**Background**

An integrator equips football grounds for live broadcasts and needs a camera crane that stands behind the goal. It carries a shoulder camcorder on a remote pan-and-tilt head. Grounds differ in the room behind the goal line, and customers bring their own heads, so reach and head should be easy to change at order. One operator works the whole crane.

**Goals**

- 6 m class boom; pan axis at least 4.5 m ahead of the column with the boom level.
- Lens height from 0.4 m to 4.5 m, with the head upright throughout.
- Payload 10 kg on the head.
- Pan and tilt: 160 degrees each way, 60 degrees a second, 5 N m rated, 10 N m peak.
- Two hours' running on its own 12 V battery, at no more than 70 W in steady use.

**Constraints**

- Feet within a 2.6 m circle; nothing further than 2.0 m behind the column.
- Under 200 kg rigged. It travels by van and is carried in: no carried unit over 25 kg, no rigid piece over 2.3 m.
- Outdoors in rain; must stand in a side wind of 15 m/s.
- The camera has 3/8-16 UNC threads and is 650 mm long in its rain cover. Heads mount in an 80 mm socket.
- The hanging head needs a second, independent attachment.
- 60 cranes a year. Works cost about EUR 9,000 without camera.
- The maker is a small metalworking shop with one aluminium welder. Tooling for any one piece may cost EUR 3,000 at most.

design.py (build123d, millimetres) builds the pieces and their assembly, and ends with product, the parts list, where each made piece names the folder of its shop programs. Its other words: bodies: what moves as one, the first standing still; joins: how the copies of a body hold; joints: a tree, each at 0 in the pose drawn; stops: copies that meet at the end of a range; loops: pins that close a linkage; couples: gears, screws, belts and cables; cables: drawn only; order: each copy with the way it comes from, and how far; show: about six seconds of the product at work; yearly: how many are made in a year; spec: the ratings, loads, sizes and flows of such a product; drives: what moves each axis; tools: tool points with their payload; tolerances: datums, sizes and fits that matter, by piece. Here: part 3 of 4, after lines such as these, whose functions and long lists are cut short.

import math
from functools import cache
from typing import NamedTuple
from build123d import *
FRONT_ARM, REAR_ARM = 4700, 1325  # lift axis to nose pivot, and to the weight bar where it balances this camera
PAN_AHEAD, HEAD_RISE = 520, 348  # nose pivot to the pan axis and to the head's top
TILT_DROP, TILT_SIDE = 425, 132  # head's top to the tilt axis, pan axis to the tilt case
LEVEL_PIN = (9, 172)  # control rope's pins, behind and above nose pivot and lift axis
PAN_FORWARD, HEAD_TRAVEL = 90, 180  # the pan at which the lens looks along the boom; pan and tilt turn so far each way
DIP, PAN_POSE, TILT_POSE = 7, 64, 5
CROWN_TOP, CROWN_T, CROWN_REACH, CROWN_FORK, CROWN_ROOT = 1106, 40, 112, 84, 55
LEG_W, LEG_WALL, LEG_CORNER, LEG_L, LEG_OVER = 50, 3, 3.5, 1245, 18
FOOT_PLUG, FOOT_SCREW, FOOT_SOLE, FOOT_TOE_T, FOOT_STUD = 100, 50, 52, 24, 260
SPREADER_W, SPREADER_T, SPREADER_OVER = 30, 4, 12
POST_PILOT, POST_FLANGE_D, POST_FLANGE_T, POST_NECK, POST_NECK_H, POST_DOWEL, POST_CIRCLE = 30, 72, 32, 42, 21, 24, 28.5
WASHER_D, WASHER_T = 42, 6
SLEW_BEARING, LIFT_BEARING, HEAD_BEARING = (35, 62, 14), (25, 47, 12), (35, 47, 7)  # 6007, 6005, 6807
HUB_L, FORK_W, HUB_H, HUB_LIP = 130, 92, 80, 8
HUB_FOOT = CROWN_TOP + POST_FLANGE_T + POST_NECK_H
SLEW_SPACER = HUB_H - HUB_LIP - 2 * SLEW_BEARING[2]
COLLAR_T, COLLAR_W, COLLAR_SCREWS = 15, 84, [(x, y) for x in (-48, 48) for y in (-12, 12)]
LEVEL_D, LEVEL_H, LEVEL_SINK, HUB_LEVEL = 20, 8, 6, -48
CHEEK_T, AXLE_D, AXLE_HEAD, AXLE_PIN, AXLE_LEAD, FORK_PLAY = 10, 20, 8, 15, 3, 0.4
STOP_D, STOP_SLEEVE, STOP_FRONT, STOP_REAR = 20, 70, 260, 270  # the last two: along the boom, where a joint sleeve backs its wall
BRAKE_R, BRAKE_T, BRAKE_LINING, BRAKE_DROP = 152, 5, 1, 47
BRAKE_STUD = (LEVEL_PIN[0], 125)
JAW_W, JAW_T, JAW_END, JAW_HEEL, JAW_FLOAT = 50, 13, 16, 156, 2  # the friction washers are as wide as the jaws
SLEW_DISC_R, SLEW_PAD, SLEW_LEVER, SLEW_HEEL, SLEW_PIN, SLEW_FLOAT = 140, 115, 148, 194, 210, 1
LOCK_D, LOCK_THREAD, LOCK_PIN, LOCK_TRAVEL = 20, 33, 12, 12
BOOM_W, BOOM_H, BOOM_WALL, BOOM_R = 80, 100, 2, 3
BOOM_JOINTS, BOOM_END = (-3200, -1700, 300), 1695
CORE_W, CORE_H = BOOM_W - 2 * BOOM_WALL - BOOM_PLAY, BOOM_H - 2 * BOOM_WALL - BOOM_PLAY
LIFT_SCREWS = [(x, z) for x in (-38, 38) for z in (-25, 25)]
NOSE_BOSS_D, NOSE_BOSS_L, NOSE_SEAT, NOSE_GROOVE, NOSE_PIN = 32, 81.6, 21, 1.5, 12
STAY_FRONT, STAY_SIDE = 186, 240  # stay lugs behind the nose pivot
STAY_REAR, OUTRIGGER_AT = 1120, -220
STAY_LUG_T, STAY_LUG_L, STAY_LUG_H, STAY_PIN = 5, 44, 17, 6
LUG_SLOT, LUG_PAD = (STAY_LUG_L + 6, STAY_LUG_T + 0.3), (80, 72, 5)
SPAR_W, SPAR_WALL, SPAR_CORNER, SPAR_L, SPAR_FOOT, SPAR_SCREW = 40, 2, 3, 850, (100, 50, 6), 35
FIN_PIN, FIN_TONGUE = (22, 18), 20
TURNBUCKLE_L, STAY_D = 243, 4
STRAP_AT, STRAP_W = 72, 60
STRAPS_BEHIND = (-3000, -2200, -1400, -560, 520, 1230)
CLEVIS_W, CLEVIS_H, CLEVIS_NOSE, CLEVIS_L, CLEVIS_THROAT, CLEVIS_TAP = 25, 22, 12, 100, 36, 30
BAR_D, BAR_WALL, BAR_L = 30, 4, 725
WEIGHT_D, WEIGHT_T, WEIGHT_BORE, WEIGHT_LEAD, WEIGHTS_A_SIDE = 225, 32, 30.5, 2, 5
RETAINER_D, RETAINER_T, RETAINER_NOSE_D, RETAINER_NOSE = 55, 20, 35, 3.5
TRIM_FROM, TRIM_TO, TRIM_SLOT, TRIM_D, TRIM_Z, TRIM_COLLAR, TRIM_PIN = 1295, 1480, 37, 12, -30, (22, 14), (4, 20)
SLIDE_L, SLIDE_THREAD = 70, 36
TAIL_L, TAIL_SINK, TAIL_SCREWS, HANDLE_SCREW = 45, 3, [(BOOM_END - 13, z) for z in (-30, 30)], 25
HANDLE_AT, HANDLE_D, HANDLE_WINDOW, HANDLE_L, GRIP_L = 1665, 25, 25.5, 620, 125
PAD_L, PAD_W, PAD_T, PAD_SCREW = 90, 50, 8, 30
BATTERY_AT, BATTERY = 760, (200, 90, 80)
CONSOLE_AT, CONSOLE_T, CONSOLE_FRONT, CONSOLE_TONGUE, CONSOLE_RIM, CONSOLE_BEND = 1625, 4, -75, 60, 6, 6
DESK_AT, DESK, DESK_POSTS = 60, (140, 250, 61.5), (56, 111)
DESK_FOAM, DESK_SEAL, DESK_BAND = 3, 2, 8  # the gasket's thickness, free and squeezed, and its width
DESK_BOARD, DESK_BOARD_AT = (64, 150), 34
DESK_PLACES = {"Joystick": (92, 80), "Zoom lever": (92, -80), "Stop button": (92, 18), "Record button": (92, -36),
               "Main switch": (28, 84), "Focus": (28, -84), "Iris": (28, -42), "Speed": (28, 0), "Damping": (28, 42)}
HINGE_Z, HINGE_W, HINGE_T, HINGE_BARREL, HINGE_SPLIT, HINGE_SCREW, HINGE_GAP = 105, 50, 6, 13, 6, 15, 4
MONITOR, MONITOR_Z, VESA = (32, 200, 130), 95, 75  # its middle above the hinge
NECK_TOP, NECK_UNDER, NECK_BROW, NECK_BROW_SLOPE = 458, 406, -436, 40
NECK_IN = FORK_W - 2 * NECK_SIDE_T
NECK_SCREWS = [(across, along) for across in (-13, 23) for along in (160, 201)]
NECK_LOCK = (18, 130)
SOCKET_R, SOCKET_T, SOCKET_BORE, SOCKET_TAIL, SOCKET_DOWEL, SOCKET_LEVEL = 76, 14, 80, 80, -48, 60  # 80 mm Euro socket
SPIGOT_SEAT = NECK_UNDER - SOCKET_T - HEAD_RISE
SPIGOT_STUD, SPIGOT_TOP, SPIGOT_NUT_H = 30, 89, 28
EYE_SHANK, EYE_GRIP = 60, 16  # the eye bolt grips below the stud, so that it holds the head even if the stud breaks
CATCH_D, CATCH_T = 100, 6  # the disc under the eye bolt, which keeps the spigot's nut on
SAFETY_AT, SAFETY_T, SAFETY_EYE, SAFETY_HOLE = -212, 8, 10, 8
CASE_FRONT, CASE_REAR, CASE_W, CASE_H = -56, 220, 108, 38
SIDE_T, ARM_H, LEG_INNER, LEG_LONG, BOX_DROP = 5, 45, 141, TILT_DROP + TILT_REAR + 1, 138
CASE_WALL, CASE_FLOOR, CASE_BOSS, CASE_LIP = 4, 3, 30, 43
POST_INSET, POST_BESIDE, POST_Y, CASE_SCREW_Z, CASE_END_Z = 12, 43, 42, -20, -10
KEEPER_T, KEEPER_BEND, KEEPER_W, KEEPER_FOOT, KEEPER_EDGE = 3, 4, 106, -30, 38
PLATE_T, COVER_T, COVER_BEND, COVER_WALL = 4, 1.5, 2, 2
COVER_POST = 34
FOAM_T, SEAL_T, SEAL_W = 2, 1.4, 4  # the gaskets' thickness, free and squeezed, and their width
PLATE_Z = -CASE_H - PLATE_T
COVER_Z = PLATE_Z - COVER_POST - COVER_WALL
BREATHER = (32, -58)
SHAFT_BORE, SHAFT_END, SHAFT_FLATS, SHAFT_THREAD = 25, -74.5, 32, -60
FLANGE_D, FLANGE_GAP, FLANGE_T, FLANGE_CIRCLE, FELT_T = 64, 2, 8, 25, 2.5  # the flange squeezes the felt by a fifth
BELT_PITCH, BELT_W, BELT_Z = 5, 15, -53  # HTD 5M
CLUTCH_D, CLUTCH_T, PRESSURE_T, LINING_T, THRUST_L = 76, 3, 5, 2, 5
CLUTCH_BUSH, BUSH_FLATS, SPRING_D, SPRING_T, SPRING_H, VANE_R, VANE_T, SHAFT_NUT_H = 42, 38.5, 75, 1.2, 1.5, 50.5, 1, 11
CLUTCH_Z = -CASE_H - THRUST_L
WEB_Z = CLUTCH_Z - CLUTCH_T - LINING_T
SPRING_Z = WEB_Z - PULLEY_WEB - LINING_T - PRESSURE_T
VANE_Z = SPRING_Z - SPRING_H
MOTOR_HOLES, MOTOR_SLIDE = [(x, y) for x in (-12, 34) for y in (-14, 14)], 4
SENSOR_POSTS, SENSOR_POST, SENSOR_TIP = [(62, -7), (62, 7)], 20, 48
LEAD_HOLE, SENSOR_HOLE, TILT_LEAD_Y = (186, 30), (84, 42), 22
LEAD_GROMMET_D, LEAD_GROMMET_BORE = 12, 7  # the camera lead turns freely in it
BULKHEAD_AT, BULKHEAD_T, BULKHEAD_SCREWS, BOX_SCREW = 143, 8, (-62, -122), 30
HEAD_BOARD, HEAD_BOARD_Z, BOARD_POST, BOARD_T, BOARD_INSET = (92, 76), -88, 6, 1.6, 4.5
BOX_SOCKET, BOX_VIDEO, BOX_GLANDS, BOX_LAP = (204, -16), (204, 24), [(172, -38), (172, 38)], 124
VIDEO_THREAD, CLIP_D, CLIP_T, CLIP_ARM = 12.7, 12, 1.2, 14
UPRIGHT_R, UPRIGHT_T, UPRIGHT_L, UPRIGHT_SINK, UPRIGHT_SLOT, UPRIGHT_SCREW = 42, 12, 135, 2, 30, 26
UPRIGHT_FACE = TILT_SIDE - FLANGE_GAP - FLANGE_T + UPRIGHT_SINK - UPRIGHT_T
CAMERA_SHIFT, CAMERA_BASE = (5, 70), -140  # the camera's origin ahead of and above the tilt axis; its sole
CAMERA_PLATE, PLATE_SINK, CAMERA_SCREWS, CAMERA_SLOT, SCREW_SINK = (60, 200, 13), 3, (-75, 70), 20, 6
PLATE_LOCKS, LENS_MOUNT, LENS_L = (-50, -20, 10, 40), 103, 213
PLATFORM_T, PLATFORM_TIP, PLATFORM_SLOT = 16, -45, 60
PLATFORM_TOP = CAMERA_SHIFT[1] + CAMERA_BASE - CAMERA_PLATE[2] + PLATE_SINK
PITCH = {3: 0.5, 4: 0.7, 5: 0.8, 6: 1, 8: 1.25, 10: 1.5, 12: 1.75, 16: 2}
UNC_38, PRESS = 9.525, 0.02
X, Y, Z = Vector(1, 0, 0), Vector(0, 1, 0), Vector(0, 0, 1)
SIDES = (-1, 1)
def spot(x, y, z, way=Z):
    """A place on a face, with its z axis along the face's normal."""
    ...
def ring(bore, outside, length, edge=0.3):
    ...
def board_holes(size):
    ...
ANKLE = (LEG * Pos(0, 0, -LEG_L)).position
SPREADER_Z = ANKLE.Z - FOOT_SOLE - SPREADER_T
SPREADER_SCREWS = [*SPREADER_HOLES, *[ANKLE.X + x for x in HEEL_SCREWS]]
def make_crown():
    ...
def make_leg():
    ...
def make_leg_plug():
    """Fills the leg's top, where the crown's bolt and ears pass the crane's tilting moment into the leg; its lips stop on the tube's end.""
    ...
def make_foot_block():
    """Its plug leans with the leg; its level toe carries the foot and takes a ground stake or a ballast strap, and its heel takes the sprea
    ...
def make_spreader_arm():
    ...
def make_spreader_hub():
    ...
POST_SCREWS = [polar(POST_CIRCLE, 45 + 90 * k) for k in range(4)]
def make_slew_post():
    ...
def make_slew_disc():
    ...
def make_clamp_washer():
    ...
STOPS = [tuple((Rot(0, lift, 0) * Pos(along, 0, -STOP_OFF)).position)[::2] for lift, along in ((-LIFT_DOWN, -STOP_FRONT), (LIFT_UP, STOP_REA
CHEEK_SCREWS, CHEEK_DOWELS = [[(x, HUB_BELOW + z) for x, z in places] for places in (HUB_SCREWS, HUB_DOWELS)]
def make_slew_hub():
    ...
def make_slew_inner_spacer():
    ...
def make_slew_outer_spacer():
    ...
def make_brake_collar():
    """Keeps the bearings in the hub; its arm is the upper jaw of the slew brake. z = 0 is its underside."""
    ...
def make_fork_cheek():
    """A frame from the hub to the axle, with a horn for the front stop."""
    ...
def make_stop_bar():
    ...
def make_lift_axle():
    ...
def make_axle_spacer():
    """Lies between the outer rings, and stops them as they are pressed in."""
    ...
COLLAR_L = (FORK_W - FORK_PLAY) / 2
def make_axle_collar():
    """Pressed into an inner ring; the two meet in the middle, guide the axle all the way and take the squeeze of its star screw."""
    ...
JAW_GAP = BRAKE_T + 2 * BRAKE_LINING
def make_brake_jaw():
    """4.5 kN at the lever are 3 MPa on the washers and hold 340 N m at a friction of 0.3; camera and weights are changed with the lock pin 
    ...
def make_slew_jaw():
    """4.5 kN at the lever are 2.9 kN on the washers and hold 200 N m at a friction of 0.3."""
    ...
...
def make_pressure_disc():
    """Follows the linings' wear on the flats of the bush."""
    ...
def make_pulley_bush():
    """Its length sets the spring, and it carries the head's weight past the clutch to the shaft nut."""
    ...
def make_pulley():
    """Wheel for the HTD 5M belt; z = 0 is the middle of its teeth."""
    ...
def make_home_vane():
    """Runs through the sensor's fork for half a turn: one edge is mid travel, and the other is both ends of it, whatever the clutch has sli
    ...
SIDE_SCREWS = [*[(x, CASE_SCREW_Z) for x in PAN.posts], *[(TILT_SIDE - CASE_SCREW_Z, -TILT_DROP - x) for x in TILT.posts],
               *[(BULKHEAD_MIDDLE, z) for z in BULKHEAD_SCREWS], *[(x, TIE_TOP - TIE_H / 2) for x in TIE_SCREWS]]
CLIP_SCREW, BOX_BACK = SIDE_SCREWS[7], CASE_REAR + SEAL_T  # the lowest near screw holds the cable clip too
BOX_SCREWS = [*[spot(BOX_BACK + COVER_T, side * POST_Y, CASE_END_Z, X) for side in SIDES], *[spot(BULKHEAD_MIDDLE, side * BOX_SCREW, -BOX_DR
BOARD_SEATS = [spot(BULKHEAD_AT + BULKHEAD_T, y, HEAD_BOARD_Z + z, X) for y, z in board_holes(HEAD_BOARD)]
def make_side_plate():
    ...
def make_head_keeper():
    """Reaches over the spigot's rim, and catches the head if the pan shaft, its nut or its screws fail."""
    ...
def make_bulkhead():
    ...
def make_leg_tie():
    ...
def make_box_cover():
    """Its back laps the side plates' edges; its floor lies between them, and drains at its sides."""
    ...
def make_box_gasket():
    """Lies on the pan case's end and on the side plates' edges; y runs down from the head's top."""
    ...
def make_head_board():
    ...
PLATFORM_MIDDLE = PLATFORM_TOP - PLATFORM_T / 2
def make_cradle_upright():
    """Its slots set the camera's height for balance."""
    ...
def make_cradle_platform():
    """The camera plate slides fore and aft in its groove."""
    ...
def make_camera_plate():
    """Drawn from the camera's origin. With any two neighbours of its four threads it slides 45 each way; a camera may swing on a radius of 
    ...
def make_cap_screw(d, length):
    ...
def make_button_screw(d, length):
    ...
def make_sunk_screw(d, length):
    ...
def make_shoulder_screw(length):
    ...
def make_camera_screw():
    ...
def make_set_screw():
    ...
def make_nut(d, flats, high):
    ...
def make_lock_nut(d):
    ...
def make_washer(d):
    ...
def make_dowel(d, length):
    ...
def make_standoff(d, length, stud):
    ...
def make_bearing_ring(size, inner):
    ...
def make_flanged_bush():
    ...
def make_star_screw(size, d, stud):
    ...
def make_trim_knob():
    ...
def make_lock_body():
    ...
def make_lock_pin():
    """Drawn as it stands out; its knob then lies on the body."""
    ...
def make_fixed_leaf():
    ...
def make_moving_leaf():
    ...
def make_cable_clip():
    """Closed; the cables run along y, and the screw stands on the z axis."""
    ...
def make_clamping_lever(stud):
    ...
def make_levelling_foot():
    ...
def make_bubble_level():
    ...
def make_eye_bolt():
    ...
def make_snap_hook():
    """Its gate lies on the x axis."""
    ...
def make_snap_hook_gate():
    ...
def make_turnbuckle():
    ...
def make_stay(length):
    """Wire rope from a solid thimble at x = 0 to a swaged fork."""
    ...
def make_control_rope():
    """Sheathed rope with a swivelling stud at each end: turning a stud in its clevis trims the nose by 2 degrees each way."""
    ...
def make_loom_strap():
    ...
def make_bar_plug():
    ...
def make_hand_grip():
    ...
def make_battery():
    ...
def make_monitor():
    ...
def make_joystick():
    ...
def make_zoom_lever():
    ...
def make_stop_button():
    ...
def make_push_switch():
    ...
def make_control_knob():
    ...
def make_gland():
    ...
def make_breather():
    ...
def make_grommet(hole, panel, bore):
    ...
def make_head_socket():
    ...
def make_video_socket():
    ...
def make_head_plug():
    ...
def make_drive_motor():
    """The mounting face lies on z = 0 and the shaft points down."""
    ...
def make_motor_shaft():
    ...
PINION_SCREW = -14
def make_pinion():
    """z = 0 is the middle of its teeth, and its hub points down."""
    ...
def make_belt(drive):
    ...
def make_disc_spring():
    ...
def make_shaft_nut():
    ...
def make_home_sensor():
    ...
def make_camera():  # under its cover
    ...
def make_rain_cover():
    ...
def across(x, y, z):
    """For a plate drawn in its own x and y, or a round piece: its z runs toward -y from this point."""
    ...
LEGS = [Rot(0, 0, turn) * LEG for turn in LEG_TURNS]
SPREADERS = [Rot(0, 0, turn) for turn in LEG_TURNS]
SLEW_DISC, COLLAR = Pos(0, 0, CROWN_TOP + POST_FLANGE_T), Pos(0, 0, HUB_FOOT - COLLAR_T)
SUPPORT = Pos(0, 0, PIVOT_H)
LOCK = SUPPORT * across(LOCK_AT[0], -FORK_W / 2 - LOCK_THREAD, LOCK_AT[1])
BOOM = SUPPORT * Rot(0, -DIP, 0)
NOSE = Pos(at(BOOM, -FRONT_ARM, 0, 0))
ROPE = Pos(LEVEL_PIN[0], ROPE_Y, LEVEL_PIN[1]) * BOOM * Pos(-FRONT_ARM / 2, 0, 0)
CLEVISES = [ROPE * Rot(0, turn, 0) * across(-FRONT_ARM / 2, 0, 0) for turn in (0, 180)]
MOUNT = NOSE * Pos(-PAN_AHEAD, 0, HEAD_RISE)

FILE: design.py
SOCKET = NOSE * Pos(-PAN_AHEAD, 0, NECK_UNDER)
HEAD = MOUNT * Rot(0, 0, PAN_POSE)
DRIVES = [HEAD, HEAD * Location(Plane((TILT_SIDE, 0, -TILT_DROP), x_dir=-Z, z_dir=-X))]
SHAFTS = [MOUNT * Rot(0, 0, PAN_FORWARD), DRIVES[1] * Rot(0, 0, -TILT_POSE)]  # each vane's edge passes its sensor at mid travel
MOTORS = [frame * Pos(drive.centres, 0, 0) * Rot(0, 0, drive.motor_turn) for frame, drive in zip(DRIVES, (PAN, TILT))]
PULLEYS = [frame * Pos(0, 0, BELT_Z) * Rot(0, 0, drive.pulley_phase) for frame, drive in zip(DRIVES, (PAN, TILT))]
PINIONS = [frame * Pos(drive.centres, 0, BELT_Z) * Rot(0, 0, drive.pinion_phase) for frame, drive in zip(DRIVES, (PAN, TILT))]
CRADLE = HEAD * Pos(0, 0, -TILT_DROP) * Rot(TILT_POSE, 0, 0)
CAMERA = CRADLE * Pos(0, *CAMERA_SHIFT)
BOARD = HEAD * Location(Plane((BULKHEAD_AT + BULKHEAD_T + BOARD_POST, 0, HEAD_BOARD_Z), x_dir=Y, z_dir=X))
PADS = [BOOM * Pos(x, 0, BOOM_H / 2) for x in (BATTERY_AT, CONSOLE_AT)]
CONSOLE = PADS[1] * Pos(0, 0, PAD_T)
PANEL = CONSOLE * Pos(0, 0, CONSOLE_T + DESK[2])
DESK_COVER = PANEL * Location(Plane((DESK_AT, 0, 0), x_dir=Y, z_dir=-Z))
DESK_PCB = CONSOLE * Pos(DESK_BOARD_AT, 0, CONSOLE_T + BOARD_POST)
HINGE = CONSOLE * Location(Plane((CONSOLE_FRONT, 0, HINGE_Z), x_dir=Z, z_dir=-X))
HINGE_HOLES = [HINGE * Pos(i * HINGE_SCREW, j * HINGE_SCREW, 0) for i in SIDES for j in SIDES]
SCREEN = CONSOLE * Pos(CONSOLE_FRONT + CONSOLE_T, 0, HINGE_Z + MONITOR_Z)
TRIM = BOOM * Pos(0, 0, TRIM_Z)

# tower, near and far outrigger: z runs out from the boom
RIGS = [BOOM * Rot(turn, 0, 0) for turn in (0, 90, -90)]
RIG_FACES, RIG_FEET, RIG_LUGS = (BOOM_H / 2, BOOM_W / 2, BOOM_W / 2), (0, OUTRIGGER_AT, OUTRIGGER_AT), (STAY_FRONT, STAY_SIDE, STAY_SIDE)
SPARS = [rig * Pos(x, 0, face) for rig, x, face in zip(RIGS, RIG_FEET, RIG_FACES)]
SPAR_TIP = SPAR_FOOT[2] + SPAR_L
LUGS, STAYS, STAY_LENGTHS = [], [], []  # three in front, then three behind
for end in SIDES:
    for rig, face, foot, lug in zip(RIGS, RIG_FACES, RIG_FEET, RIG_LUGS):
        lug = lug - FRONT_ARM if end < 0 else STAY_REAR
        pad = LUG_PAD[2] if end > 0 and not foot else 0
        run, rise = foot + end * FIN_PIN[0] - lug, SPAR_TIP + FIN_PIN[1] - STAY_LUG_H - pad
        LUGS.append(rig * across(lug, 0, face + pad))
        STAYS.append(LUGS[-1] * Pos(0, STAY_LUG_H, 0) * Rot(0, 0, math.degrees(math.atan2(rise, run))))
        STAY_LENGTHS.append(math.hypot(run, rise))
        if foot:  # the side stays are tensioned at the outriggers
            STAYS[-1] *= Pos(STAY_LENGTHS[-1], 0, 0) * Rot(0, 0, 180)
STAY_ROPES = [stay * Pos(TURNBUCKLE_L, 0, 0) for stay in STAYS]
WEIGHT_SEAT = CORE_W / 2 + RETAINER_NOSE + RETAINER_T
BAR_ENDS = [BOOM * Pos(REAR_ARM, 0, 0) * Rot(0, 0, turn) * Rot(90, 0, 0) for turn in (0, 180)]
RETAINERS = [bar * place for place in (Pos(0, 0, WEIGHT_SEAT) * Rot(0, 180, 0), Pos(0, 0, WEIGHT_SEAT + WEIGHTS_A_SIDE * WEIGHT_T)) for bar in BAR_ENDS]
GLANDS = [DRIVES[0] * spot(*LEAD_HOLE, PLATE_Z, -Z), DRIVES[1] * TILT_LEAD,
          *[HEAD * spot(x, y, -BOX_DROP, -Z) for x, y in BOX_GLANDS], *[DESK_COVER * spot(y, -DESK[0] / 2, DESK_GLAND_DROP, -Y) for y in DESK_GLANDS]]
BREATHERS = [drive * spot(CASE_FRONT, *BREATHER, -X) for drive in DRIVES]
PLUGS = [HEAD * spot(*BOX_SOCKET, -BOX_DROP, -Z), DESK_COVER * spot(DESK_SOCKET, -DESK[0] / 2, DESK_GLAND_DROP, -Y)]
VIDEO = HEAD * spot(*BOX_VIDEO, -BOX_DROP, -Z)
CLIP = HEAD * across(CLIP_SCREW[0], -CASE_W / 2 - SIDE_T, CLIP_SCREW[1]) * Rot(0, 0, 180)
DEVICES = {name: PANEL * Pos(*place, 0) for name, place in DESK_PLACES.items()}
HOOK = NOSE * Pos(SAFETY_AT + 6, 0, NECK_TOP + SAFETY_EYE) * Rot(0, 0, 180)


def behind(place, thickness):
    """For the nut on the other side of a wall."""
    return place * Pos(0, 0, -thickness) * Rot(180, 0, 0)


def copies(piece, places):
    return [place * piece for place in places]


def on_each(frames, *places):
    return [frame * place for frame in frames for place in places]


def under_posts(z, of_cover):
    return [frame * spot(x, y, z, -Z) for frame, drive in zip(DRIVES, (PAN, TILT)) for x, y in drive.screws if ((x, y) in drive.cover_screws) == of_cover]


if __name__ == "__main__":
    assembly = Compound(children=[
        Pos(0, 0, CROWN_TOP) * make_crown(),  # Crown-1
        *copies(make_leg(), LEGS),  # Leg
        *copies(make_leg_plug(), LEGS),  # Leg plug
        *copies(make_cap_screw(10, 100), on_each(LEGS, spot(0, CROWN_FORK / 2, 0, Y))),  # Leg bolt
        *copies(make_lock_nut(10), [*on_each(LEGS, spot(0, -CROWN_FORK / 2, 0, -Y)), NOSE * spot(0, NOSE_GRIP - FORK_W / 2 + 2, 0, Y)]),  # Lock nut M10
        *copies(make_foot_block(), on_each(SPREADERS, Pos(ANKLE))),  # Foot block
        *copies(make_button_screw(6, 12), on_each(LEGS, *[spot(0, side * LEG_W / 2, FOOT_SCREW - LEG_L, side * Y) for side in SIDES])),  # Foot screw
        *copies(make_levelling_foot(), on_each(SPREADERS, Pos(ANKLE.X + FOOT_STUD, 0, 0))),  # Levelling foot
        *copies(make_nut(16, 24, 8), on_each(SPREADERS, spot(ANKLE.X + FOOT_STUD, 0, ANKLE.Z - FOOT_SOLE, -Z))),  # Foot nut
        *copies(make_spreader_arm(), on_each(SPREADERS, Pos(0, 0, SPREADER_Z))),  # Spreader arm
        Pos(0, 0, SPREADER_Z + SPREADER_T) * make_spreader_hub(),  # Spreader hub-1
        *copies(make_button_screw(6, 12), on_each(SPREADERS, *[spot(r, 0, SPREADER_Z, -Z) for r in SPREADER_SCREWS])),  # Spreader screw
        Pos(0, 0, CROWN_TOP) * make_slew_post(),  # Slew post-1
        SLEW_DISC * make_slew_disc(),  # Slew disc-1
        *copies(make_sunk_screw(6, 20), [SLEW_DISC * Pos(x, y, BRAKE_T) for x, y in POST_SCREWS]),  # Slew disc screw
        Pos(POST_DOWEL, 0, CROWN_TOP - 14) * make_dowel(10, 24),  # Post dowel-1
        *copies(make_clamp_washer(), [spot(0, 0, CROWN_TOP - CROWN_T, -Z), Pos(0, 0, HUB_FOOT + HUB_H - HUB_LIP), SUPPORT * across(0, -FORK_W / 2 - CHEEK_T, 0)]),  # Clamp washer
        *copies(make_star_screw(63, 12, 30), [spot(0, 0, CROWN_TOP - CROWN_T - WASHER_T, -Z), SUPPORT * across(0, -FORK_W / 2 - CHEEK_T - WASHER_T, 0)]),  # Main star screw
        Pos(0, 0, HUB_FOOT + HUB_H - HUB_LIP + WASHER_T) * make_cap_screw(12, 30),  # Post screw-1

        Pos(0, 0, HUB_FOOT) * make_slew_hub(),  # Slew hub-1
        *copies(make_bearing_ring(SLEW_BEARING, False), [Pos(0, 0, HUB_FOOT + z) for z in (SLEW_BEARING[2] + SLEW_SPACER, 0)]),  # Slew bearing outer ring
        *copies(make_bearing_ring(SLEW_BEARING, True), [Pos(0, 0, HUB_FOOT + z) for z in (SLEW_BEARING[2] + SLEW_SPACER, 0)]),  # Slew bearing inner ring
        Pos(0, 0, HUB_FOOT + SLEW_BEARING[2]) * make_slew_inner_spacer(),  # Slew inner spacer-1
        Pos(0, 0, HUB_FOOT + SLEW_BEARING[2]) * make_slew_outer_spacer(),  # Slew outer spacer-1
        COLLAR * make_brake_collar(),  # Brake collar-1
        *copies(make_sunk_screw(6, 25), [COLLAR * spot(x, y, 0, -Z) for x, y in COLLAR_SCREWS]),  # Collar screw
        COLLAR * Pos(0, 0, -JAW_GAP - JAW_T) * Rot(0, 0, 180) * make_slew_jaw(),  # Slew jaw-1
        Pos(0, -SLEW_PIN, HUB_FOOT + SLEW_FLOAT) * make_shoulder_screw(COLLAR_T + SLEW_FLOAT),  # Slew jaw screw-1
        Pos(0, -SLEW_LEVER, HUB_FOOT) * make_clamping_lever(35),  # Slew brake lever-1
        *copies(make_bubble_level(), [Pos(HUB_LEVEL, 0, HUB_FOOT + HUB_H - LEVEL_SINK), SOCKET * Pos(0, SOCKET_LEVEL, -LEVEL_SINK)]),  # Bubble level
        *copies(make_fork_cheek(), [SUPPORT * across(0, y, 0) for y in (-FORK_W / 2, FORK_W / 2 + CHEEK_T)]),  # Fork cheek
        *copies(make_cap_screw(8, 25), [SUPPORT * spot(x, side * (FORK_W / 2 + CHEEK_T), z, side * Y) for side in SIDES for x, z in CHEEK_SCREWS + STOPS]),  # Cheek screw
        *copies(make_dowel(8, 24), [SUPPORT * spot(x, side * (FORK_W / 2 + CHEEK_T), z, -side * Y) for side in SIDES for x, z in CHEEK_DOWELS]),  # Cheek dowel
        *copies(make_stop_bar(), [SUPPORT * across(x, FORK_W / 2, z) for x, z in STOPS]),  # Stop bar
        *copies(ring(STOP_D - 0.5, STOP_SLEEVE, BOOM_W - 4, 1), [SUPPORT * across(x, BOOM_W / 2 - 2, z) for x, z in STOPS]),  # Stop buffer
        SUPPORT * across(0, FORK_W / 2 + CHEEK_T, 0) * make_lift_axle(),  # Lift axle-1
        SUPPORT * across(0, FORK_W / 2 + CHEEK_T + AXLE_HEAD, -AXLE_PIN) * make_dowel(4, 16),  # Axle pin-1
        SUPPORT * across(0, CORE_W / 2 - LIFT_BEARING[2], 0) * make_axle_spacer(),  # Axle spacer-1
        *copies(make_axle_collar(), [SUPPORT * spot(0, side * COLLAR_L, 0, -side * Y) for side in SIDES]),  # Axle collar
        *copies(make_bearing_ring(LIFT_BEARING, False), [SUPPORT * across(0, y, 0) for y in (LIFT_BEARING[2] - CORE_W / 2, CORE_W / 2)]),  # Lift bearing outer ring
        *copies(make_bearing_ring(LIFT_BEARING, True), [SUPPORT * across(0, y, 0) for y in (LIFT_BEARING[2] - CORE_W / 2, CORE_W / 2)]),  # Lift bearing inner ring
        SUPPORT * across(BRAKE_STUD[0], JAW_GAP + JAW_T - FORK_W / 2, 0) * make_brake_jaw(),  # Brake jaw-1
        *copies(ring(8.2, JAW_W, BRAKE_LINING, 0), [*[SUPPORT * across(BRAKE_STUD[0], y - FORK_W / 2, BRAKE_STUD[1]) for y in (BRAKE_LINING, JAW_GAP)],
                                                    *[COLLAR * Pos(0, -SLEW_PAD, -z) for z in (BRAKE_LINING, JAW_GAP)]]),  # Friction washer
        SUPPORT * across(LEVEL_PIN[0], -FORK_W / 2 - CHEEK_T - JAW_FLOAT, LEVEL_PIN[1]) * make_shoulder_screw(CHEEK_T + JAW_FLOAT),  # Jaw screw-1
        SUPPORT * across(BRAKE_STUD[0], -FORK_W / 2 - CHEEK_T, BRAKE_STUD[1]) * Rot(0, 0, 180) * make_clamping_lever(30),  # Lift brake lever-1
        LOCK * make_lock_body(),  # Lock body-1
        LOCK * Pos(0, 0, LOCK_TRAVEL) * make_lock_pin(),  # Lock pin-1
        LOCK * Pos(0, 0, CHEEK_T - LOCK_THREAD) * make_nut(LOCK_D, 30, 10),  # Lock body nut-1

        BOOM * make_nose_segment(),  # Nose segment-1
        BOOM * make_extension_segment(),  # Extension segment-1
        BOOM * make_main_segment(),  # Main segment-1
        BOOM * make_rear_segment(),  # Rear segment-1
        *copies(make_joint_sleeve(), [BOOM * Pos(x, 0, 0) for x in (*BOOM_JOINTS, OUTRIGGER_AT)]),  # Joint sleeve
        *copies(make_button_screw(6, 10), [BOOM * spot(x, side * BOOM_W / 2, 0, side * Y) for side in SIDES for x in JOINT_SCREWS]),  # Segment screw
        BOOM * make_lift_block(),  # Lift block-1
        BOOM * across(0, -BOOM_W / 2, 0) * make_brake_disc(),  # Brake disc-1
        *copies(make_sunk_screw(6, 20), [BOOM * across(x, -BOOM_W / 2 - BRAKE_T, z) for x, z in LIFT_SCREWS]),  # Disc screw
        *copies(make_button_screw(6, 16), [BOOM * spot(x, BOOM_W / 2, z, Y) for x, z in LIFT_SCREWS]),  # Block screw
        BOOM * across(-FRONT_ARM, NOSE_BOSS_L / 2, 0) * make_nose_boss(),  # Nose boss-1
        *copies(make_flanged_bush(), [BOOM * spot(-FRONT_ARM, side * NOSE_BOSS_L / 2, 0, side * Y) for side in SIDES]),  # Nose bush
        *copies(make_loom_strap(), [BOOM * Pos(x, 0, 0) for x in (STRAP_AT - FRONT_ARM, *STRAPS_BEHIND)]),  # Loom strap
        LUGS[0] * make_front_lug(),  # Front lug-1
        *copies(make_side_lug(), [LUGS[1], LUGS[4]]),  # Side lug
        BOOM * Pos(STAY_REAR, 0, BOOM_H / 2) * make_lug_pad(),  # Lug pad-1
        LUGS[3] * make_rear_lug(),  # Rear lug-1
        *copies(make_spar_foot(), SPARS),  # Spar foot
        *copies(make_spar_tube(), on_each(SPARS, Pos(0, 0, SPAR_FOOT[2]))),  # Spar tube
        *copies(make_spar_fin(), on_each(SPARS, across(0, 0, SPAR_TIP))),  # Spar fin
        *copies(make_cap_screw(6, 16), on_each(SPARS, *[Pos(side * SPAR_SCREW, 0, SPAR_FOOT[2]) for side in SIDES])),  # Spar screw
        *copies(make_turnbuckle(), STAYS),  # Turnbuckle
        STAY_ROPES[0] * make_stay(STAY_LENGTHS[0] - TURNBUCKLE_L),  # Top stay-1
        *copies(make_stay(STAY_LENGTHS[1] - TURNBUCKLE_L), STAY_ROPES[1:3]),  # Side stay
        STAY_ROPES[3] * make_stay(STAY_LENGTHS[3] - TURNBUCKLE_L),  # Rear top stay-1
        *copies(make_stay(STAY_LENGTHS[4] - TURNBUCKLE_L), STAY_ROPES[4:]),  # Rear side stay
        *copies(make_button_screw(6, 16), [stay * Pos(x, 0, 8.5) for stay, length in zip(STAYS, STAY_LENGTHS) for x in (0, TURNBUCKLE_L, length)]),  # Stay pin

        BOOM * Pos(REAR_ARM, 0, 0) * make_weight_slide(),  # Weight slide-1
        BAR_ENDS[0] * Pos(0, 0, -BAR_L / 2) * make_weight_bar(),  # Weight bar-1
        *copies(make_bar_plug(), on_each(BAR_ENDS, Pos(0, 0, BAR_L / 2))),  # Bar plug
        *copies(make_weight_disc(), on_each(BAR_ENDS, *[Pos(0, 0, WEIGHT_SEAT + (k + 0.5) * WEIGHT_T) for k in range(WEIGHTS_A_SIDE)])),  # Weight disc
        *copies(make_weight_retainer(), RETAINERS),  # Weight retainer
        *copies(make_cap_screw(8, 16), on_each(RETAINERS, spot(0, BAR_D / 2 + 16, RETAINER_T / 2, Y))),  # Retainer screw
        BOOM * make_tail_block(),  # Tail block-1
        *copies(make_button_screw(6, 10), [BOOM * spot(x, side * BOOM_W / 2, z, side * Y) for side in SIDES for x, z in TAIL_SCREWS]),  # Tail screw
        *copies(make_flanged_bush(), [TRIM * spot(TAIL_FRONT, 0, 0, -X), TRIM * spot(TAIL_REAR, 0, 0, X)]),  # Trim bush
        TRIM * make_trim_screw(),  # Trim screw-1
        TRIM * Pos(TRIM_PINS[0] - TRIM_COLLAR[1] / 2, 0, 0) * Rot(0, 90, 0) * make_trim_collar(),  # Trim collar-1
        TRIM * Pos(TRIM_KNOB, 0, 0) * Rot(0, 90, 0) * make_trim_knob(),  # Trim knob-1
        *copies(make_dowel(*TRIM_PIN), [TRIM * across(x, TRIM_PIN[1] / 2, 0) for x in TRIM_PINS]),  # Trim pin
        BOOM * across(HANDLE_AT, HANDLE_L / 2, 0) * make_handle_bar(),  # Handle bar-1
        *copies(make_hand_grip(), [BOOM * spot(HANDLE_AT, side * HANDLE_L / 2, 0, side * Y) for side in SIDES]),  # Hand grip
        *copies(make_cap_screw(8, 16), [BOOM * spot(HANDLE_AT + HANDLE_D / 2 + 16, side * HANDLE_SCREW, 0, X) for side in SIDES]),  # Handle screw
        *copies(make_mounting_pad(), PADS),  # Mounting pad
        PADS[0] * Pos(0, 0, PAD_T) * make_battery(),  # Battery-1
        CONSOLE * make_console(),  # Console-1
        *copies(make_button_screw(6, 10), on_each(PADS, *[Pos(side * PAD_SCREW, 0, PAD_T + CONSOLE_T) for side in SIDES])),  # Pad screw
        HINGE * make_fixed_leaf(),  # Fixed leaf-1
        HINGE * make_moving_leaf(),  # Moving leaf-1
        *copies(make_sunk_screw(5, 20), on_each(HINGE_HOLES, Pos(0, 0, HINGE_T))),  # Hinge screw
        *copies(make_lock_nut(5), [behind(place, CONSOLE_T) for place in HINGE_HOLES]),  # Lock nut M5
        HINGE * make_monitor_plate(),  # Monitor plate-1
        SCREEN * make_monitor(),  # Monitor-1
        *copies(make_button_screw(4, 10), [HINGE * Pos(x, y, 0) for x, y in MONITOR_SCREWS]),  # Monitor screw
        CONSOLE * Pos(0, 0, CONSOLE_T + DESK_FOAM) * make_desk_gasket(),  # Desk gasket-1
        *copies(make_standoff(4, DESK[2] - COVER_T, 6), [CONSOLE * Pos(x, y, CONSOLE_T) for x, y in DESK_SCREWS]),  # Desk standoff
        DESK_PCB * make_desk_board(),  # Desk board-1
        DESK_COVER * make_desk_cover(),  # Desk cover-1
        *copies(make_desk_end(), [DESK_COVER * Location(Plane.YZ.offset(x)) for x in (-DESK[1] / 2, DESK[1] / 2 - COVER_T)]),  # Desk end
        *copies(make_button_screw(4, 8), [PANEL * Pos(x, y, 0) for x, y in DESK_SCREWS]),  # Desk screw
        DEVICES["Joystick"] * make_joystick(),  # Joystick-1
        DEVICES["Zoom lever"] * make_zoom_lever(),  # Zoom lever-1
        DEVICES["Stop button"] * make_stop_button(),  # Stop button-1
        DEVICES["Main switch"] * make_push_switch(),  # Main switch-1
        DEVICES["Record button"] * make_push_switch(),  # Record button-1
        *copies(make_control_knob(), [DEVICES[name] for name in ("Focus", "Iris", "Speed", "Damping")]),  # Control knob
        *copies(make_nut(22, 27, 5), [behind(place, COVER_T) for place in DEVICES.values()]),  # Panel nut

        *copies(make_neck_side(), [NOSE * across(0, y, 0) for y in (-NECK_IN / 2, FORK_W / 2)]),  # Neck side
        NOSE * make_outer_web(),  # Outer web-1
        NOSE * make_inner_web(),  # Inner web-1
        SOCKET * make_socket_plate(),  # Socket plate-1
        NOSE * Location(Plane((SAFETY_AT - SAFETY_T / 2, 0, NECK_TOP), x_dir=Y, z_dir=X)) * make_safety_lug(),  # Safety lug-1
        HOOK * make_snap_hook(),  # Snap hook-1
        HOOK * make_snap_hook_gate(),  # Snap hook gate-1
        NOSE * SLOPE * make_lug_block(),  # Lug block-1
        *copies(make_button_screw(5, 12), [NOSE * SLOPE * spot(x, -FORK_W / 2, z, -Y) for x, z in NECK_SCREWS]),  # Neck screw
        *copies(make_button_screw(5, 25), [NOSE * SLOPE * spot(x, FORK_W / 2 + CHEEK_T, z, Y) for x, z in NECK_SCREWS]),  # Lug screw
        NOSE * across(0, FORK_W / 2 + CHEEK_T, 0) * make_level_lug(),  # Level lug-1
        NOSE * SLOPE * across(NECK_LOCK[0], -FORK_W / 2, NECK_LOCK[1]) * make_star_screw(40, 8, 100),  # Lug star screw-1
        NOSE * across(0, -FORK_W / 2, 0) * make_nose_pin(),  # Nose pin-1
        NOSE * spot(0, NOSE_GRIP - FORK_W / 2, 0, Y) * make_washer(10),  # Nose washer-1
        ROPE * make_control_rope(),  # Control rope-1
        *copies(make_rope_clevis(), CLEVISES),  # Rope clevis
        *copies(make_nut(8, 13, 4), on_each(CLEVISES, spot(CLEVIS_L, 0, 0, X))),  # Trim nut
        *copies(make_shoulder_screw(CLEVIS_W), on_each(CLEVISES, spot(0, 0, -CLEVIS_W / 2, -Z))),  # Rope pin
        *copies(make_lock_nut(6), on_each(CLEVISES, Pos(0, 0, CLEVIS_W / 2))),  # Lock nut M6

        MOUNT * make_spigot(),  # Spigot-1
        *copies(make_cap_screw(5, 45), on_each(SHAFTS[:1], *bolt_circle(SPIGOT_SCREW_Z))),  # Spigot screw
        MOUNT * Pos(SOCKET_DOWEL, 0, SPIGOT_SEAT - 10) * make_dowel(6, 16),  # Spigot dowel-1
        SOCKET * make_spigot_nut(),  # Spigot nut-1
        MOUNT * Pos(0, 0, SPIGOT_TOP) * make_catch_disc(),  # Catch disc-1
        MOUNT * Pos(0, 0, SPIGOT_TOP + CATCH_T) * Rot(0, 0, -15) * make_eye_bolt(),  # Eye bolt-1

        DRIVES[0] * make_pan_case(),  # Pan case-1
        DRIVES[1] * make_tilt_case(),  # Tilt case-1
        *copies(make_bearing_ring(HEAD_BEARING, False), on_each(DRIVES, Pos(0, 0, -CASE_FLOOR - HEAD_BEARING[2]), Pos(0, 0, -CASE_H))),  # Head bearing outer ring
        *copies(make_bearing_ring(HEAD_BEARING, True), on_each(DRIVES, Pos(0, 0, -CASE_FLOOR - HEAD_BEARING[2]), Pos(0, 0, -CASE_H))),  # Head bearing inner ring
        *copies(make_inner_spacer(), on_each(DRIVES, Pos(0, 0, HEAD_BEARING[2] - CASE_H))),  # Inner spacer
        *copies(make_outer_spacer(), on_each(DRIVES, Pos(0, 0, HEAD_BEARING[2] - CASE_H))),  # Outer spacer
        *copies(ring(CASE_LIP - 1, 58, FELT_T, 0), DRIVES),  # Felt seal
        *copies(make_hollow_shaft(), SHAFTS),  # Hollow shaft
        DRIVES[0] * Pos(0, 0, PLATE_Z) * make_pan_plate(),  # Pan plate-1
        DRIVES[1] * Pos(0, 0, PLATE_Z) * make_tilt_plate(),  # Tilt plate-1
        *copies(make_button_screw(4, 10), under_posts(PLATE_Z, False)),  # Plate screw
        *copies(make_drive_motor(), on_each(MOTORS, Pos(0, 0, -CASE_H))),  # Drive motor
        *copies(make_motor_shaft(), on_each(PINIONS, Pos(0, 0, -CASE_H - BELT_Z))),  # Motor shaft
        *copies(make_button_screw(4, 10), on_each(MOTORS, *[spot(x, y, PLATE_Z, -Z) for x, y in MOTOR_HOLES])),  # Motor screw
        *copies(make_pinion(), PINIONS),  # Pinion
        *copies(make_set_screw(), on_each(PINIONS, spot(8, 0, PINION_SCREW, X))),  # Pinion screw
        DRIVES[0] * Pos(0, 0, BELT_Z) * make_belt(PAN),  # Pan belt-1
        DRIVES[1] * Pos(0, 0, BELT_Z) * make_belt(TILT),  # Tilt belt-1
        *copies(make_thrust_collar(), on_each(DRIVES, Pos(0, 0, CLUTCH_Z))),  # Thrust collar
        *copies(make_clutch_disc(), on_each(SHAFTS, Pos(0, 0, CLUTCH_Z - CLUTCH_T))),  # Clutch disc
        *copies(ring(CLUTCH_BUSH + 0.2, CLUTCH_D, LINING_T, 0), on_each(DRIVES, Pos(0, 0, WEB_Z), Pos(0, 0, SPRING_Z + PRESSURE_T))),  # Clutch lining
        *copies(make_pulley_bush(), on_each(SHAFTS, Pos(0, 0, VANE_Z))),  # Pulley bush
        *copies(make_pressure_disc(), on_each(SHAFTS, Pos(0, 0, SPRING_Z))),  # Pressure disc
        *copies(make_pulley(), PULLEYS),  # Pulley
        *copies(make_disc_spring(), on_each(DRIVES, Pos(0, 0, SPRING_Z))),  # Disc spring
        *copies(make_home_vane(), on_each(SHAFTS, Pos(0, 0, VANE_Z - VANE_T))),  # Home vane
        *copies(make_shaft_nut(), on_each(SHAFTS, Pos(0, 0, VANE_Z - VANE_T))),  # Shaft nut
        *copies(make_standoff(3, SENSOR_POST, 4), on_each(DRIVES, *[spot(x, y, PLATE_Z, -Z) for x, y in SENSOR_POSTS])),  # Sensor standoff
        *copies(make_home_sensor(), on_each(DRIVES, Pos(0, 0, PLATE_Z - SENSOR_POST))),  # Home sensor
        *copies(make_button_screw(3, 6), on_each(DRIVES, *[spot(x, y, PLATE_Z - SENSOR_POST - 2, -Z) for x, y in SENSOR_POSTS])),  # Sensor screw
        *copies(make_standoff(4, COVER_POST, 10), under_posts(PLATE_Z, True)),  # Cover standoff
        DRIVES[0] * Pos(0, 0, PLATE_Z) * make_pan_gasket(),  # Pan gasket-1
        DRIVES[1] * Pos(0, 0, PLATE_Z) * make_tilt_gasket(),  # Tilt gasket-1
        DRIVES[0] * Pos(0, 0, COVER_Z) * make_pan_cover(),  # Pan cover-1
        DRIVES[1] * Pos(0, 0, COVER_Z) * make_tilt_cover(),  # Tilt cover-1
        *copies(make_button_screw(4, 8), under_posts(COVER_Z, True)),  # Cover screw
        *copies(make_breather(), BREATHERS),  # Breather
        *copies(make_grommet(10, PLATE_T, 6), on_each(DRIVES, Pos(*SENSOR_HOLE, PLATE_Z))),  # Grommet
        DRIVES[1] * Pos(0, 0, COVER_Z) * make_grommet(LEAD_GROMMET_D, COVER_WALL, LEAD_GROMMET_BORE),  # Lead grommet-1
        *copies(make_gland(), GLANDS),  # Gland
        *copies(make_nut(12, 15, 3), [*[behind(place, COVER_WALL) for place in BREATHERS], *[behind(place, COVER_T) for place in GLANDS[2:]]]),  # Gland nut

        *copies(make_side_plate(), [HEAD * across(0, y, 0) for y in (-CASE_W / 2, CASE_W / 2 + SIDE_T)]),  # Side plate
        *copies(make_button_screw(4, 12), [HEAD * spot(x, side * (CASE_W / 2 + SIDE_T), z, side * Y) for side in SIDES for x, z in SIDE_SCREWS[2:] if side > 0 or (x, z) != CLIP_SCREW]),  # Side screw
        *copies(make_head_keeper(), [HEAD * Pos(sum(PAN.posts[:2]) / 2, 0, 0) * Rot(0, 0, turn) for turn in (180, 0)]),  # Head keeper
        *copies(make_button_screw(4, 16), [HEAD * spot(x, side * (CASE_W / 2 + SIDE_T + KEEPER_T), CASE_SCREW_Z, side * Y) for side in SIDES for x in PAN.posts[:2]]),  # Keeper screw
        CLIP * make_cable_clip(),  # Cable clip-1
        CLIP * Pos(0, 0, 2 * CLIP_T) * make_button_screw(4, 14),  # Clip screw-1
        HEAD * make_bulkhead(),  # Bulkhead-1
        HEAD * make_leg_tie(),  # Leg tie-1
        *copies(make_standoff(3, BOARD_POST, 4), [*on_each([HEAD], *BOARD_SEATS), *[CONSOLE * Pos(x, y, CONSOLE_T) for x, y in DESK_BOARD_POSTS]]),  # Board standoff
        BOARD * make_head_board(),  # Head board-1
        *copies(make_button_screw(3, 6), [board * Pos(x, y, BOARD_T) for board, size in ((BOARD, HEAD_BOARD), (DESK_PCB, DESK_BOARD)) for x, y in board_holes(size)]),  # Board screw
        HEAD * Location(Plane((BOX_BACK, 0, 0), x_dir=-Y, z_dir=X)) * Pos(0, 0, FOAM_T - SEAL_T) * make_box_gasket(),  # Box gasket-1
        HEAD * make_box_cover(),  # Box cover-1
        *copies(make_button_screw(3, 8), on_each([HEAD], *BOX_SCREWS)),  # Box screw
        *copies(make_head_socket(), PLUGS),  # Head socket
        *copies(make_nut(16, 19, 3), [behind(place, COVER_T) for place in PLUGS]),  # Socket nut
        *copies(make_head_plug(), on_each(PLUGS, Pos(0, 0, 4))),  # Head plug
        VIDEO * make_video_socket(),  # Video socket-1
        behind(VIDEO, COVER_T) * make_nut(VIDEO_THREAD, 16, 2.5),  # Video nut-1

        CRADLE * make_cradle_upright(),  # Cradle upright-1
        *copies(make_button_screw(5, 16), on_each(SHAFTS[1:], *bolt_circle(TILT_SIDE - UPRIGHT_FACE))),  # Upright screw
        CRADLE * make_cradle_platform(),  # Cradle platform-1
        *copies(make_button_screw(6, 25), [CRADLE * spot(UPRIGHT_FACE + UPRIGHT_T, side * UPRIGHT_SCREW, PLATFORM_MIDDLE, X) for side in SIDES]),  # Platform screw
        CAMERA * make_camera_plate(),  # Camera plate-1
        *copies(make_star_screw(25, 6, 25), [CRADLE * spot(0, CAMERA_SHIFT[0] + y, PLATFORM_TOP - PLATFORM_T, -Z) for y in PLATE_LOCKS[1:3]]),  # Plate star screw
        *copies(make_camera_screw(), [CAMERA * spot(0, y, CAMERA_BASE - CAMERA_PLATE[2] + SCREW_SINK, -Z) for y in CAMERA_SCREWS]),  # Camera screw
        CAMERA * make_camera(),  # Camera-1
        CAMERA * make_rain_cover(),  # Rain cover-1
    ])


# ================================================================ the product
ALU, TUBE, SHEET, TURNED, STAINLESS = "aluminium 6061-T6", "aluminium 6063-T6", "aluminium 5052-H32", "stainless steel 303", "stainless steel 304"
BLUE, BLACK, ANODISED, BRIGHT, PLASTIC = "#2f2547 paint", "#232527 paint", "#232527 anodised", "aluminium", "#1d1d1f plastic"
MADE = {
    (ALU, ANODISED): "Crown, Leg plug, Foot block, Spreader hub, Slew hub, Brake collar, Slew jaw, Fork cheek, Brake jaw, Rope clevis, Weight retainer, Tail block, Handle bar, Level lug, Lug block, Spigot, "
                     "Pan case, Tilt case, Pan cover, Tilt cover, Side plate, Bulkhead, Leg tie, Cradle upright, Cradle platform, Camera plate, Catch disc",
    (ALU, BLUE): "Nose boss, Front lug, Side lug, Rear lug, Lug pad, Spar foot, Spar fin, Mounting pad, Socket plate, Safety lug",
    (ALU, BRIGHT): "Slew disc, Slew inner spacer, Slew outer spacer, Stop bar, Axle spacer, Axle collar, Lift block, Brake disc, Inner spacer, Outer spacer, Pan plate, Tilt plate, Pulley",
    (ALU, "#4a4a52 anodised"): "Spigot nut",
    (TUBE, BLUE): "Nose segment, Extension segment, Main segment, Rear segment, Spar tube",
    (TUBE, ANODISED): "Leg",
    (TUBE, BRIGHT): "Joint sleeve",
    (SHEET, BLUE): "Neck side, Outer web, Inner web",
    (SHEET, BLACK): "Spreader arm, Console, Monitor plate, Desk cover, Desk end, Box cover, Head keeper",
    (TURNED, "stainless steel"): "Slew post, Clamp washer, Lift axle, Trim collar, Nose pin, Hollow shaft, Thrust collar",
    (STAINLESS, "stainless steel"): "Weight bar, Trim screw, Clutch disc, Pressure disc, Home vane",
    ("phosphor bronze", "bronze"): "Pulley bush",
    ("cast iron", BLACK): "Weight disc",
    ("acetal (POM)", PLASTIC): "Weight slide",
    ("foam", "black foam"): "Desk gasket, Pan gasket, Tilt gasket, Box gasket",  # closed-cell EPDM with an adhesive back
    ("FR4", "green plastic"): "Head board, Desk board"}
STANDARD = {
    "ISO4762 M5x45": "Spigot screw", "ISO4762 M6x16": "Spar screw", "ISO4762 M8x16": "Retainer screw, Handle screw", "ISO4762 M8x25": "Cheek screw", "ISO4762 M10x100": "Leg bolt",
    "ISO4762 M12x30": "Post screw", "ISO7380 M3x6": "Sensor screw, Board screw", "ISO7380 M3x8": "Box screw", "ISO7380 M4x8": "Desk screw, Cover screw",
    "ISO7380 M4x10": "Monitor screw, Plate screw, Motor screw", "ISO7380 M4x12": "Side screw", "ISO7380 M4x14": "Clip screw", "ISO7380 M4x16": "Keeper screw", "ISO7380 M5x12": "Neck screw", "ISO7380 M5x16": "Upright screw",
    "ISO7380 M5x25": "Lug screw", "ISO7380 M6x10": "Segment screw, Pad screw, Tail screw", "ISO7380 M6x12": "Foot screw, Spreader screw", "ISO7380 M6x16": "Stay pin, Block screw",
    "ISO7380 M6x25": "Platform screw", "ISO10642 M5x20": "Hinge screw", "ISO10642 M6x20": "Disc screw, Slew disc screw", "ISO10642 M6x25": "Collar screw", "ISO4026 M4x5": "Pinion screw",
    "ISO7040 M5": "Lock nut M5", "ISO7040 M6": "Lock nut M6", "ISO7040 M10": "Lock nut M10", "ISO4035 M8": "Trim nut", "ISO4035 M16": "Foot nut", "ISO4035 M20x1.5": "Lock body nut",
    "ISO7089 M10": "Nose washer", "ISO2338 4x16": "Axle pin", "ISO2338 4x20": "Trim pin", "ISO2338 6x16": "Spigot dowel", "ISO2338 8x24": "Cheek dowel", "ISO2338 10x24": "Post dowel",
    "BEARING 6005": "Lift bearing inner ring, Lift bearing outer ring", "GLAND M12": "Gland"}
PIECES = {name: {"folder": name.lower().replace(" ", "_"), "material": material, "finish": finish} for (material, finish), listed in MADE.items() for name in listed.split(", ")}
PIECES |= {name: {"bought": size} for size, listed in STANDARD.items() for name in listed.split(", ")}


def thread(male, d, start, end, pitch=None):
    """Between two points, or two heights on the z axis."""
    start, end = [list(p) if isinstance(p, tuple) else [0, 0, p] for p in (start, end)]
    return {"male": male, "d": d, "pitch": pitch or PITCH[d], "from": start, "to": end}


def bought(name, material, finish, grams, *threads, **more):
    return {"bought": name, "material": material, "finish": finish, "grams": grams, "threads": list(threads), **more}


def steel(name, grams, *threads):
    return bought(name, "stainless steel", "stainless steel", grams, *threads)


def panel_unit(name, grams, finish=PLASTIC):
    return bought(name, "PA6", finish, grams, thread(True, 22, 0, -14, 1.5))


def standoff(d, length, stud, grams):
    return bought(f"male-female hexagon standoff M{d} x {length:g} + {stud}, steel", "steel", "zinc steel", grams, thread(True, d, 0, -stud), thread(False, d, length, length - min(length - 1, 9)))


def jaw_thread(x):
    return thread(False, STAY_PIN, (x, 0, -STAY_LUG_T / 2 - 0.2), (x, 0, -8.5))


def stay(length):
    rope = length - TURNBUCKLE_L
    return steel(f"stay of 4 mm 1x19 stainless wire rope, {rope:.0f} long, thimble and swaged fork, 13 kN", round(0.078 * rope) + 130, jaw_thread(rope))


def belt(drive):
    length = drive.belt_teeth * BELT_PITCH
    return bought(f"timing belt round-tooth {BELT_PITCH} mm, {BELT_W} wide, endless, {length} long, {drive.belt_teeth} teeth", "rubber", "black rubber", round(0.055 * length), flexible=True)


CAMCORDER = "shoulder camcorder with servo zoom lens, viewfinder, microphone and its own battery"
MOTOR = "worm gear servo motor 12 V 25 W, 3000 rpm, 80:1, with encoder"
PLUNGER, TORQUE_HINGE = "indexing plunger GN 617.1, M20x1.5, hardened pin 12, travel 12, with rest position", "torque hinge 50 x 50, left, 1.5 N m, for M5"
FLANGED_BUSH = bought("flanged composite bush 12 x 14 x 12, flange 20", "bronze", "bronze", 5)
PIECES |= {
    "Levelling foot": bought("machine foot with an M16 x 80 stud, base 80, 800 kg", "steel", "blackened steel", 260, thread(True, 16, 35, 115)),
    "Main star screw": bought("star knob 63, M12x30 stud, DIN 6336", "PA6", PLASTIC, 110, thread(True, 12, 0, -30)),
    "Lug star screw": bought("star knob 40, M8x100 stud, DIN 6336", "PA6", PLASTIC, 63, thread(True, 8, -70, -100)),
    "Plate star screw": bought("star knob 25, M6x25 stud, DIN 6336", "PA6", PLASTIC, 13, thread(True, 6, 0, -25)),
    "Trim knob": bought("star knob 63, bore 12, cross-drilled for a 4 mm pin, DIN 6336", "PA6", PLASTIC, 70),
    "Slew brake lever": bought("indexing clamping lever, M8 x 35 stud, 78 long", "zinc", BLACK, 134, thread(True, 8, 0, -35)),
    "Lift brake lever": bought("indexing clamping lever, M8 x 30 stud, 78 long", "zinc", BLACK, 132, thread(True, 8, 0, -30)),
    "Lock body": bought(PLUNGER, "steel", "zinc steel", 66, thread(True, LOCK_D, -1, -LOCK_THREAD, 1.5)),
    "Lock pin": bought(PLUNGER, "steel", PLASTIC, 66),
    "Slew bearing outer ring": bought("ball bearing 6007-2RS, 35 x 62 x 14", "steel", "steel", 100),
    "Slew bearing inner ring": bought("ball bearing 6007-2RS, 35 x 62 x 14", "steel", "steel", 55),
    "Head bearing outer ring": bought("ball bearing 6807-2RS, 35 x 47 x 7", "steel", "steel", 18),
    "Head bearing inner ring": bought("ball bearing 6807-2RS, 35 x 47 x 7", "steel", "steel", 11),
    "Bubble level": bought("circular bubble level 20 x 8", "acrylic", "#b8d94a plastic", 3),
    "Stop buffer": bought("buffer sleeve of cellular polyurethane, 19.5 x 70 x 76, 500 kg/m3", "foam", "#c9b27a foam", 135),
    "Friction washer": bought("friction washer 8.2 x 50 x 1, organic lining", "phenolic laminate", "#5a4632 plastic", 3.5),
    "Clutch lining": bought("friction lining 42 x 76 x 2, organic", "phenolic laminate", "#5a4632 plastic", 11),
    "Nose bush": FLANGED_BUSH, "Trim bush": FLANGED_BUSH,
    "Loom strap": bought("hook-and-loop strap, 60 wide", "fabric", "#39456e fabric", 20),
    "Turnbuckle": steel("closed turnbuckle M8, fork and fork, stainless, 16 kN", 290, jaw_thread(0), jaw_thread(TURNBUCKLE_L)),
    "Top stay": stay(STAY_LENGTHS[0]), "Side stay": stay(STAY_LENGTHS[1]), "Rear top stay": stay(STAY_LENGTHS[3]), "Rear side stay": stay(STAY_LENGTHS[4]),
    "Control rope": bought("control rope of 5 mm wire rope in a black sheath, swivelling M8 studs, 15 kN", "stainless steel", PLASTIC, 720,
                           *[thread(True, 8, (side * (FRONT_ARM / 2 - CLEVIS_L + 18), 0, 0), (side * (FRONT_ARM / 2 - CLEVIS_L - 18), 0, 0)) for side in SIDES]),
    "Rope pin": bought("shoulder screw ISO 7379 8 x 25, M6", "steel", "blackened steel", 17, thread(True, 6, -CLEVIS_W, -CLEVIS_W - 11)),
    "Jaw screw": bought("shoulder screw ISO 7379 8 x 12, M6", "steel", "blackened steel", 12, thread(True, 6, -CHEEK_T - JAW_FLOAT, -CHEEK_T - JAW_FLOAT - 11)),

    "Slew jaw screw": bought("shoulder screw ISO 7379 8 x 16, M6", "steel", "blackened steel", 13, thread(True, 6, -COLLAR_T - SLEW_FLOAT, -COLLAR_T - SLEW_FLOAT - 11)),
    "Hand grip": bought("hand grip for a 25 mm bar, 125 long", "rubber", "black rubber", 60),
    "Bar plug": bought("tube end plug for round tube 30 x 4", "HDPE", PLASTIC, 5),
    "Battery": bought("lithium iron phosphate battery 12.8 V 10 Ah, 10 A, with protection and thermistor, on its mounting plate", "ABS", PLASTIC, 1300),
    "Monitor": bought("7 inch SDI monitor 12 V 9 W, with loop-through output, VESA 75", "ABS", PLASTIC, 650,
                      *[thread(False, 4, (0, i * VESA / 2, j * VESA / 2), (8, i * VESA / 2, j * VESA / 2)) for i in SIDES for j in SIDES]),
    "Fixed leaf": bought(TORQUE_HINGE, "zinc", BLACK, 71), "Moving leaf": bought(TORQUE_HINGE, "zinc", BLACK, 49),
    "Joystick": panel_unit("two-axis Hall joystick 5 V, 22 mm panel mount, IP67", 70),
    "Zoom lever": panel_unit("one-axis Hall lever 5 V, 22 mm panel mount, IP67", 40),
    "Stop button": panel_unit("latching emergency stop button, 22 mm panel mount, 1 NC, 24 V 10 A, IP65", 55, "#c0281e plastic"),
    "Main switch": panel_unit("latching push switch 22 mm, 24 V 10 A, IP65", 30),
    "Record button": panel_unit("momentary push button 22 mm, 24 V 1 A, IP65", 25),
    "Control knob": panel_unit("potentiometer 10k with knob, 22 mm panel mount, IP65", 25),
    "Panel nut": bought("hex lock nut M22x1.5, 27 across flats, 5 high", "PA6", PLASTIC, 2, thread(False, 22, 0, 5, 1.5)),
    "Desk standoff": standoff(4, DESK[2] - COVER_T, 6, 19), "Cover standoff": standoff(4, COVER_POST, 10, 10),
    "Sensor standoff": standoff(3, SENSOR_POST, 4, 4), "Board standoff": standoff(3, BOARD_POST, 4, 1.2),
    "Snap hook": bought("snap hook 70 x 5.6, blue steel, 120 kg", "steel", "#2b3f86 paint", 24),
    "Snap hook gate": bought("snap hook 70 x 5.6, blue steel, 120 kg", "steel", "#2b3f86 paint", 5),
    "Eye bolt": steel(f"long-shank eye bolt with collar, M8 x {EYE_SHANK}, 140 kg, stainless A2", 65, thread(True, 8, EYE_GRIP - EYE_SHANK, -EYE_SHANK)),
    "Felt seal": bought("felt ring 42 x 58 x 2.5", "felt", "dark grey felt", 1),
    "Drive motor": bought(MOTOR, "steel", "zinc steel", 395, *[thread(False, 4, (x, y, 0), (x, y, 7)) for x, y in MOTOR_HOLES]),
    "Motor shaft": bought(MOTOR, "steel", "steel", 24),
    "Pinion": bought("flanged timing pulley HTD 5M, 16 teeth, for a 15 mm belt, 8 mm bore with M4 set screw", "aluminium", BRIGHT, 24, thread(False, 4, (8.5, 0, PINION_SCREW), (4, 0, PINION_SCREW))),
    "Pan belt": belt(PAN), "Tilt belt": belt(TILT),
    "Disc spring": bought("disc spring 75 x 42.2 x 1.2, 3 high when free, 790 N at 1.5", "spring steel", "blackened steel", 28),
    "Shaft nut": bought("self-locking shaft nut GUK M35x1.5, with nylon ring", "steel", "zinc steel", 75, thread(False, 35, 0, -SHAFT_NUT_H, 1.5)),
    "Home sensor": bought("slotted through-beam optical sensor module 5 V, 20 mA, slot 3", "PC", PLASTIC, 4),
    "Breather": bought("breather vent M12x1.5, IP67", "stainless steel", "#8b8d8a paint", 12, thread(True, 12, 0, -6, 1.5)),
    "Grommet": bought("snap-in grommet for a 10 mm hole, panel 4, bore 6", "rubber EPDM", "black rubber", 0.5),
    "Lead grommet": bought(f"snap-in grommet for a {LEAD_GROMMET_D} mm hole, panel {COVER_WALL}, bore {LEAD_GROMMET_BORE}", "rubber EPDM", "black rubber", 0.7),
    "Gland nut": bought("hex lock nut M12x1.5, 15 across flats, 3 high", "brass", "nickel", 2, thread(False, 12, 0, 3, 1.5)),
    "Head socket": bought("circular connector M12 T, 4 pins, panel, front mount, 63 V, 12 A", "brass", "nickel", 24, thread(True, 16, 0, -15, 1.5), thread(False, 12, 4, -5, 1)),
    "Socket nut": bought("hex lock nut M16x1.5, 19 across flats, 3 high", "brass", "nickel", 3, thread(False, 16, 0, 3, 1.5)),
    "Head plug": bought("circular connector M12 T, 4 pins, cable plug, 63 V, 12 A", "PA6", PLASTIC, 28, thread(True, 12, 0, -8.5, 1)),
    "Video socket": bought("BNC bulkhead socket, 75 ohm, sealed, 1/2-28 UNEF", "brass", "nickel", 16, thread(True, VIDEO_THREAD, 0, -8, 25.4 / 28)),
    "Video nut": bought("hex lock nut 1/2-28 UNEF, 16 across flats, 2.5 high", "brass", "nickel", 2, thread(False, VIDEO_THREAD, 0, 2.5, 25.4 / 28)),
    "Cable clip": bought("nylon P-clip 12 mm, 10 wide, M4, black", "PA6", PLASTIC, 1, flexible=True),
    "Camera screw": steel("camera screw 3/8-16 UNC x 12", 15, thread(True, UNC_38, 0, -12, 25.4 / 16)),
    "Camera": bought(CAMCORDER, "magnesium", "#222224 paint", 7200,
                     *[thread(False, UNC_38, (0, y, CAMERA_BASE), (0, y, CAMERA_BASE + 7), 25.4 / 16) for y in CAMERA_SCREWS]),
    "Rain cover": bought("camcorder rain cover", "fabric", "#c9c1cf fabric", 300)}
PIECES["Spigot"]["threads"] = [thread(True, SPIGOT_STUD, SPIGOT_TOP, SPIGOT_SEAT + SOCKET_T + 4, 1.5)]
PIECES["Spigot nut"]["threads"] = [thread(False, SPIGOT_STUD, SPIGOT_NUT_H, 6, 1.5)]
PIECES["Hollow shaft"]["threads"] = [thread(True, HEAD_BEARING[0], SHAFT_END, SHAFT_THREAD, 1.5)]
PIECES["Trim screw"]["threads"] = [thread(True, TRIM_D, (TRIM_START, 0, 0), (TRIM_THREAD, 0, 0))]
PIECES["Weight slide"]["threads"] = [thread(False, TRIM_D, (SLIDE_L / 2, 0, TRIM_Z), (SLIDE_L / 2 - SLIDE_THREAD, 0, TRIM_Z))]


def names(listed):
    """The copies in a list such as "Crown, Leg 1-3, Pulley 2"."""
    found = []
    for item in listed.split(", "):
        piece, _, numbers = item.rpartition(" ") if item not in PIECES else (item, "", "1")
        first, _, last = numbers.partition("-")
        found += [f"{piece}-{n}" for n in range(int(first), int(last or first) + 1)]
    return found


def nth(k, count=1):
    """The numbers of the copies in set k, where each set has so many."""
    return f"{k * count + 1}-{(k + 1) * count}"


def shaft_copies(k):
    return names(f"Hollow shaft {nth(k)}, Head bearing inner ring {nth(k, 2)}, Inner spacer {nth(k)}, Thrust collar {nth(k)}, Clutch disc {nth(k)}, Clutch lining {nth(k, 2)}, "
                 f"Pulley bush {nth(k)}, Pulley {nth(k)}, Pressure disc {nth(k)}, Disc spring {nth(k)}, Home vane {nth(k)}, Shaft nut {nth(k)}")


BODIES = {
    "tripod": names("Crown, Slew post"),
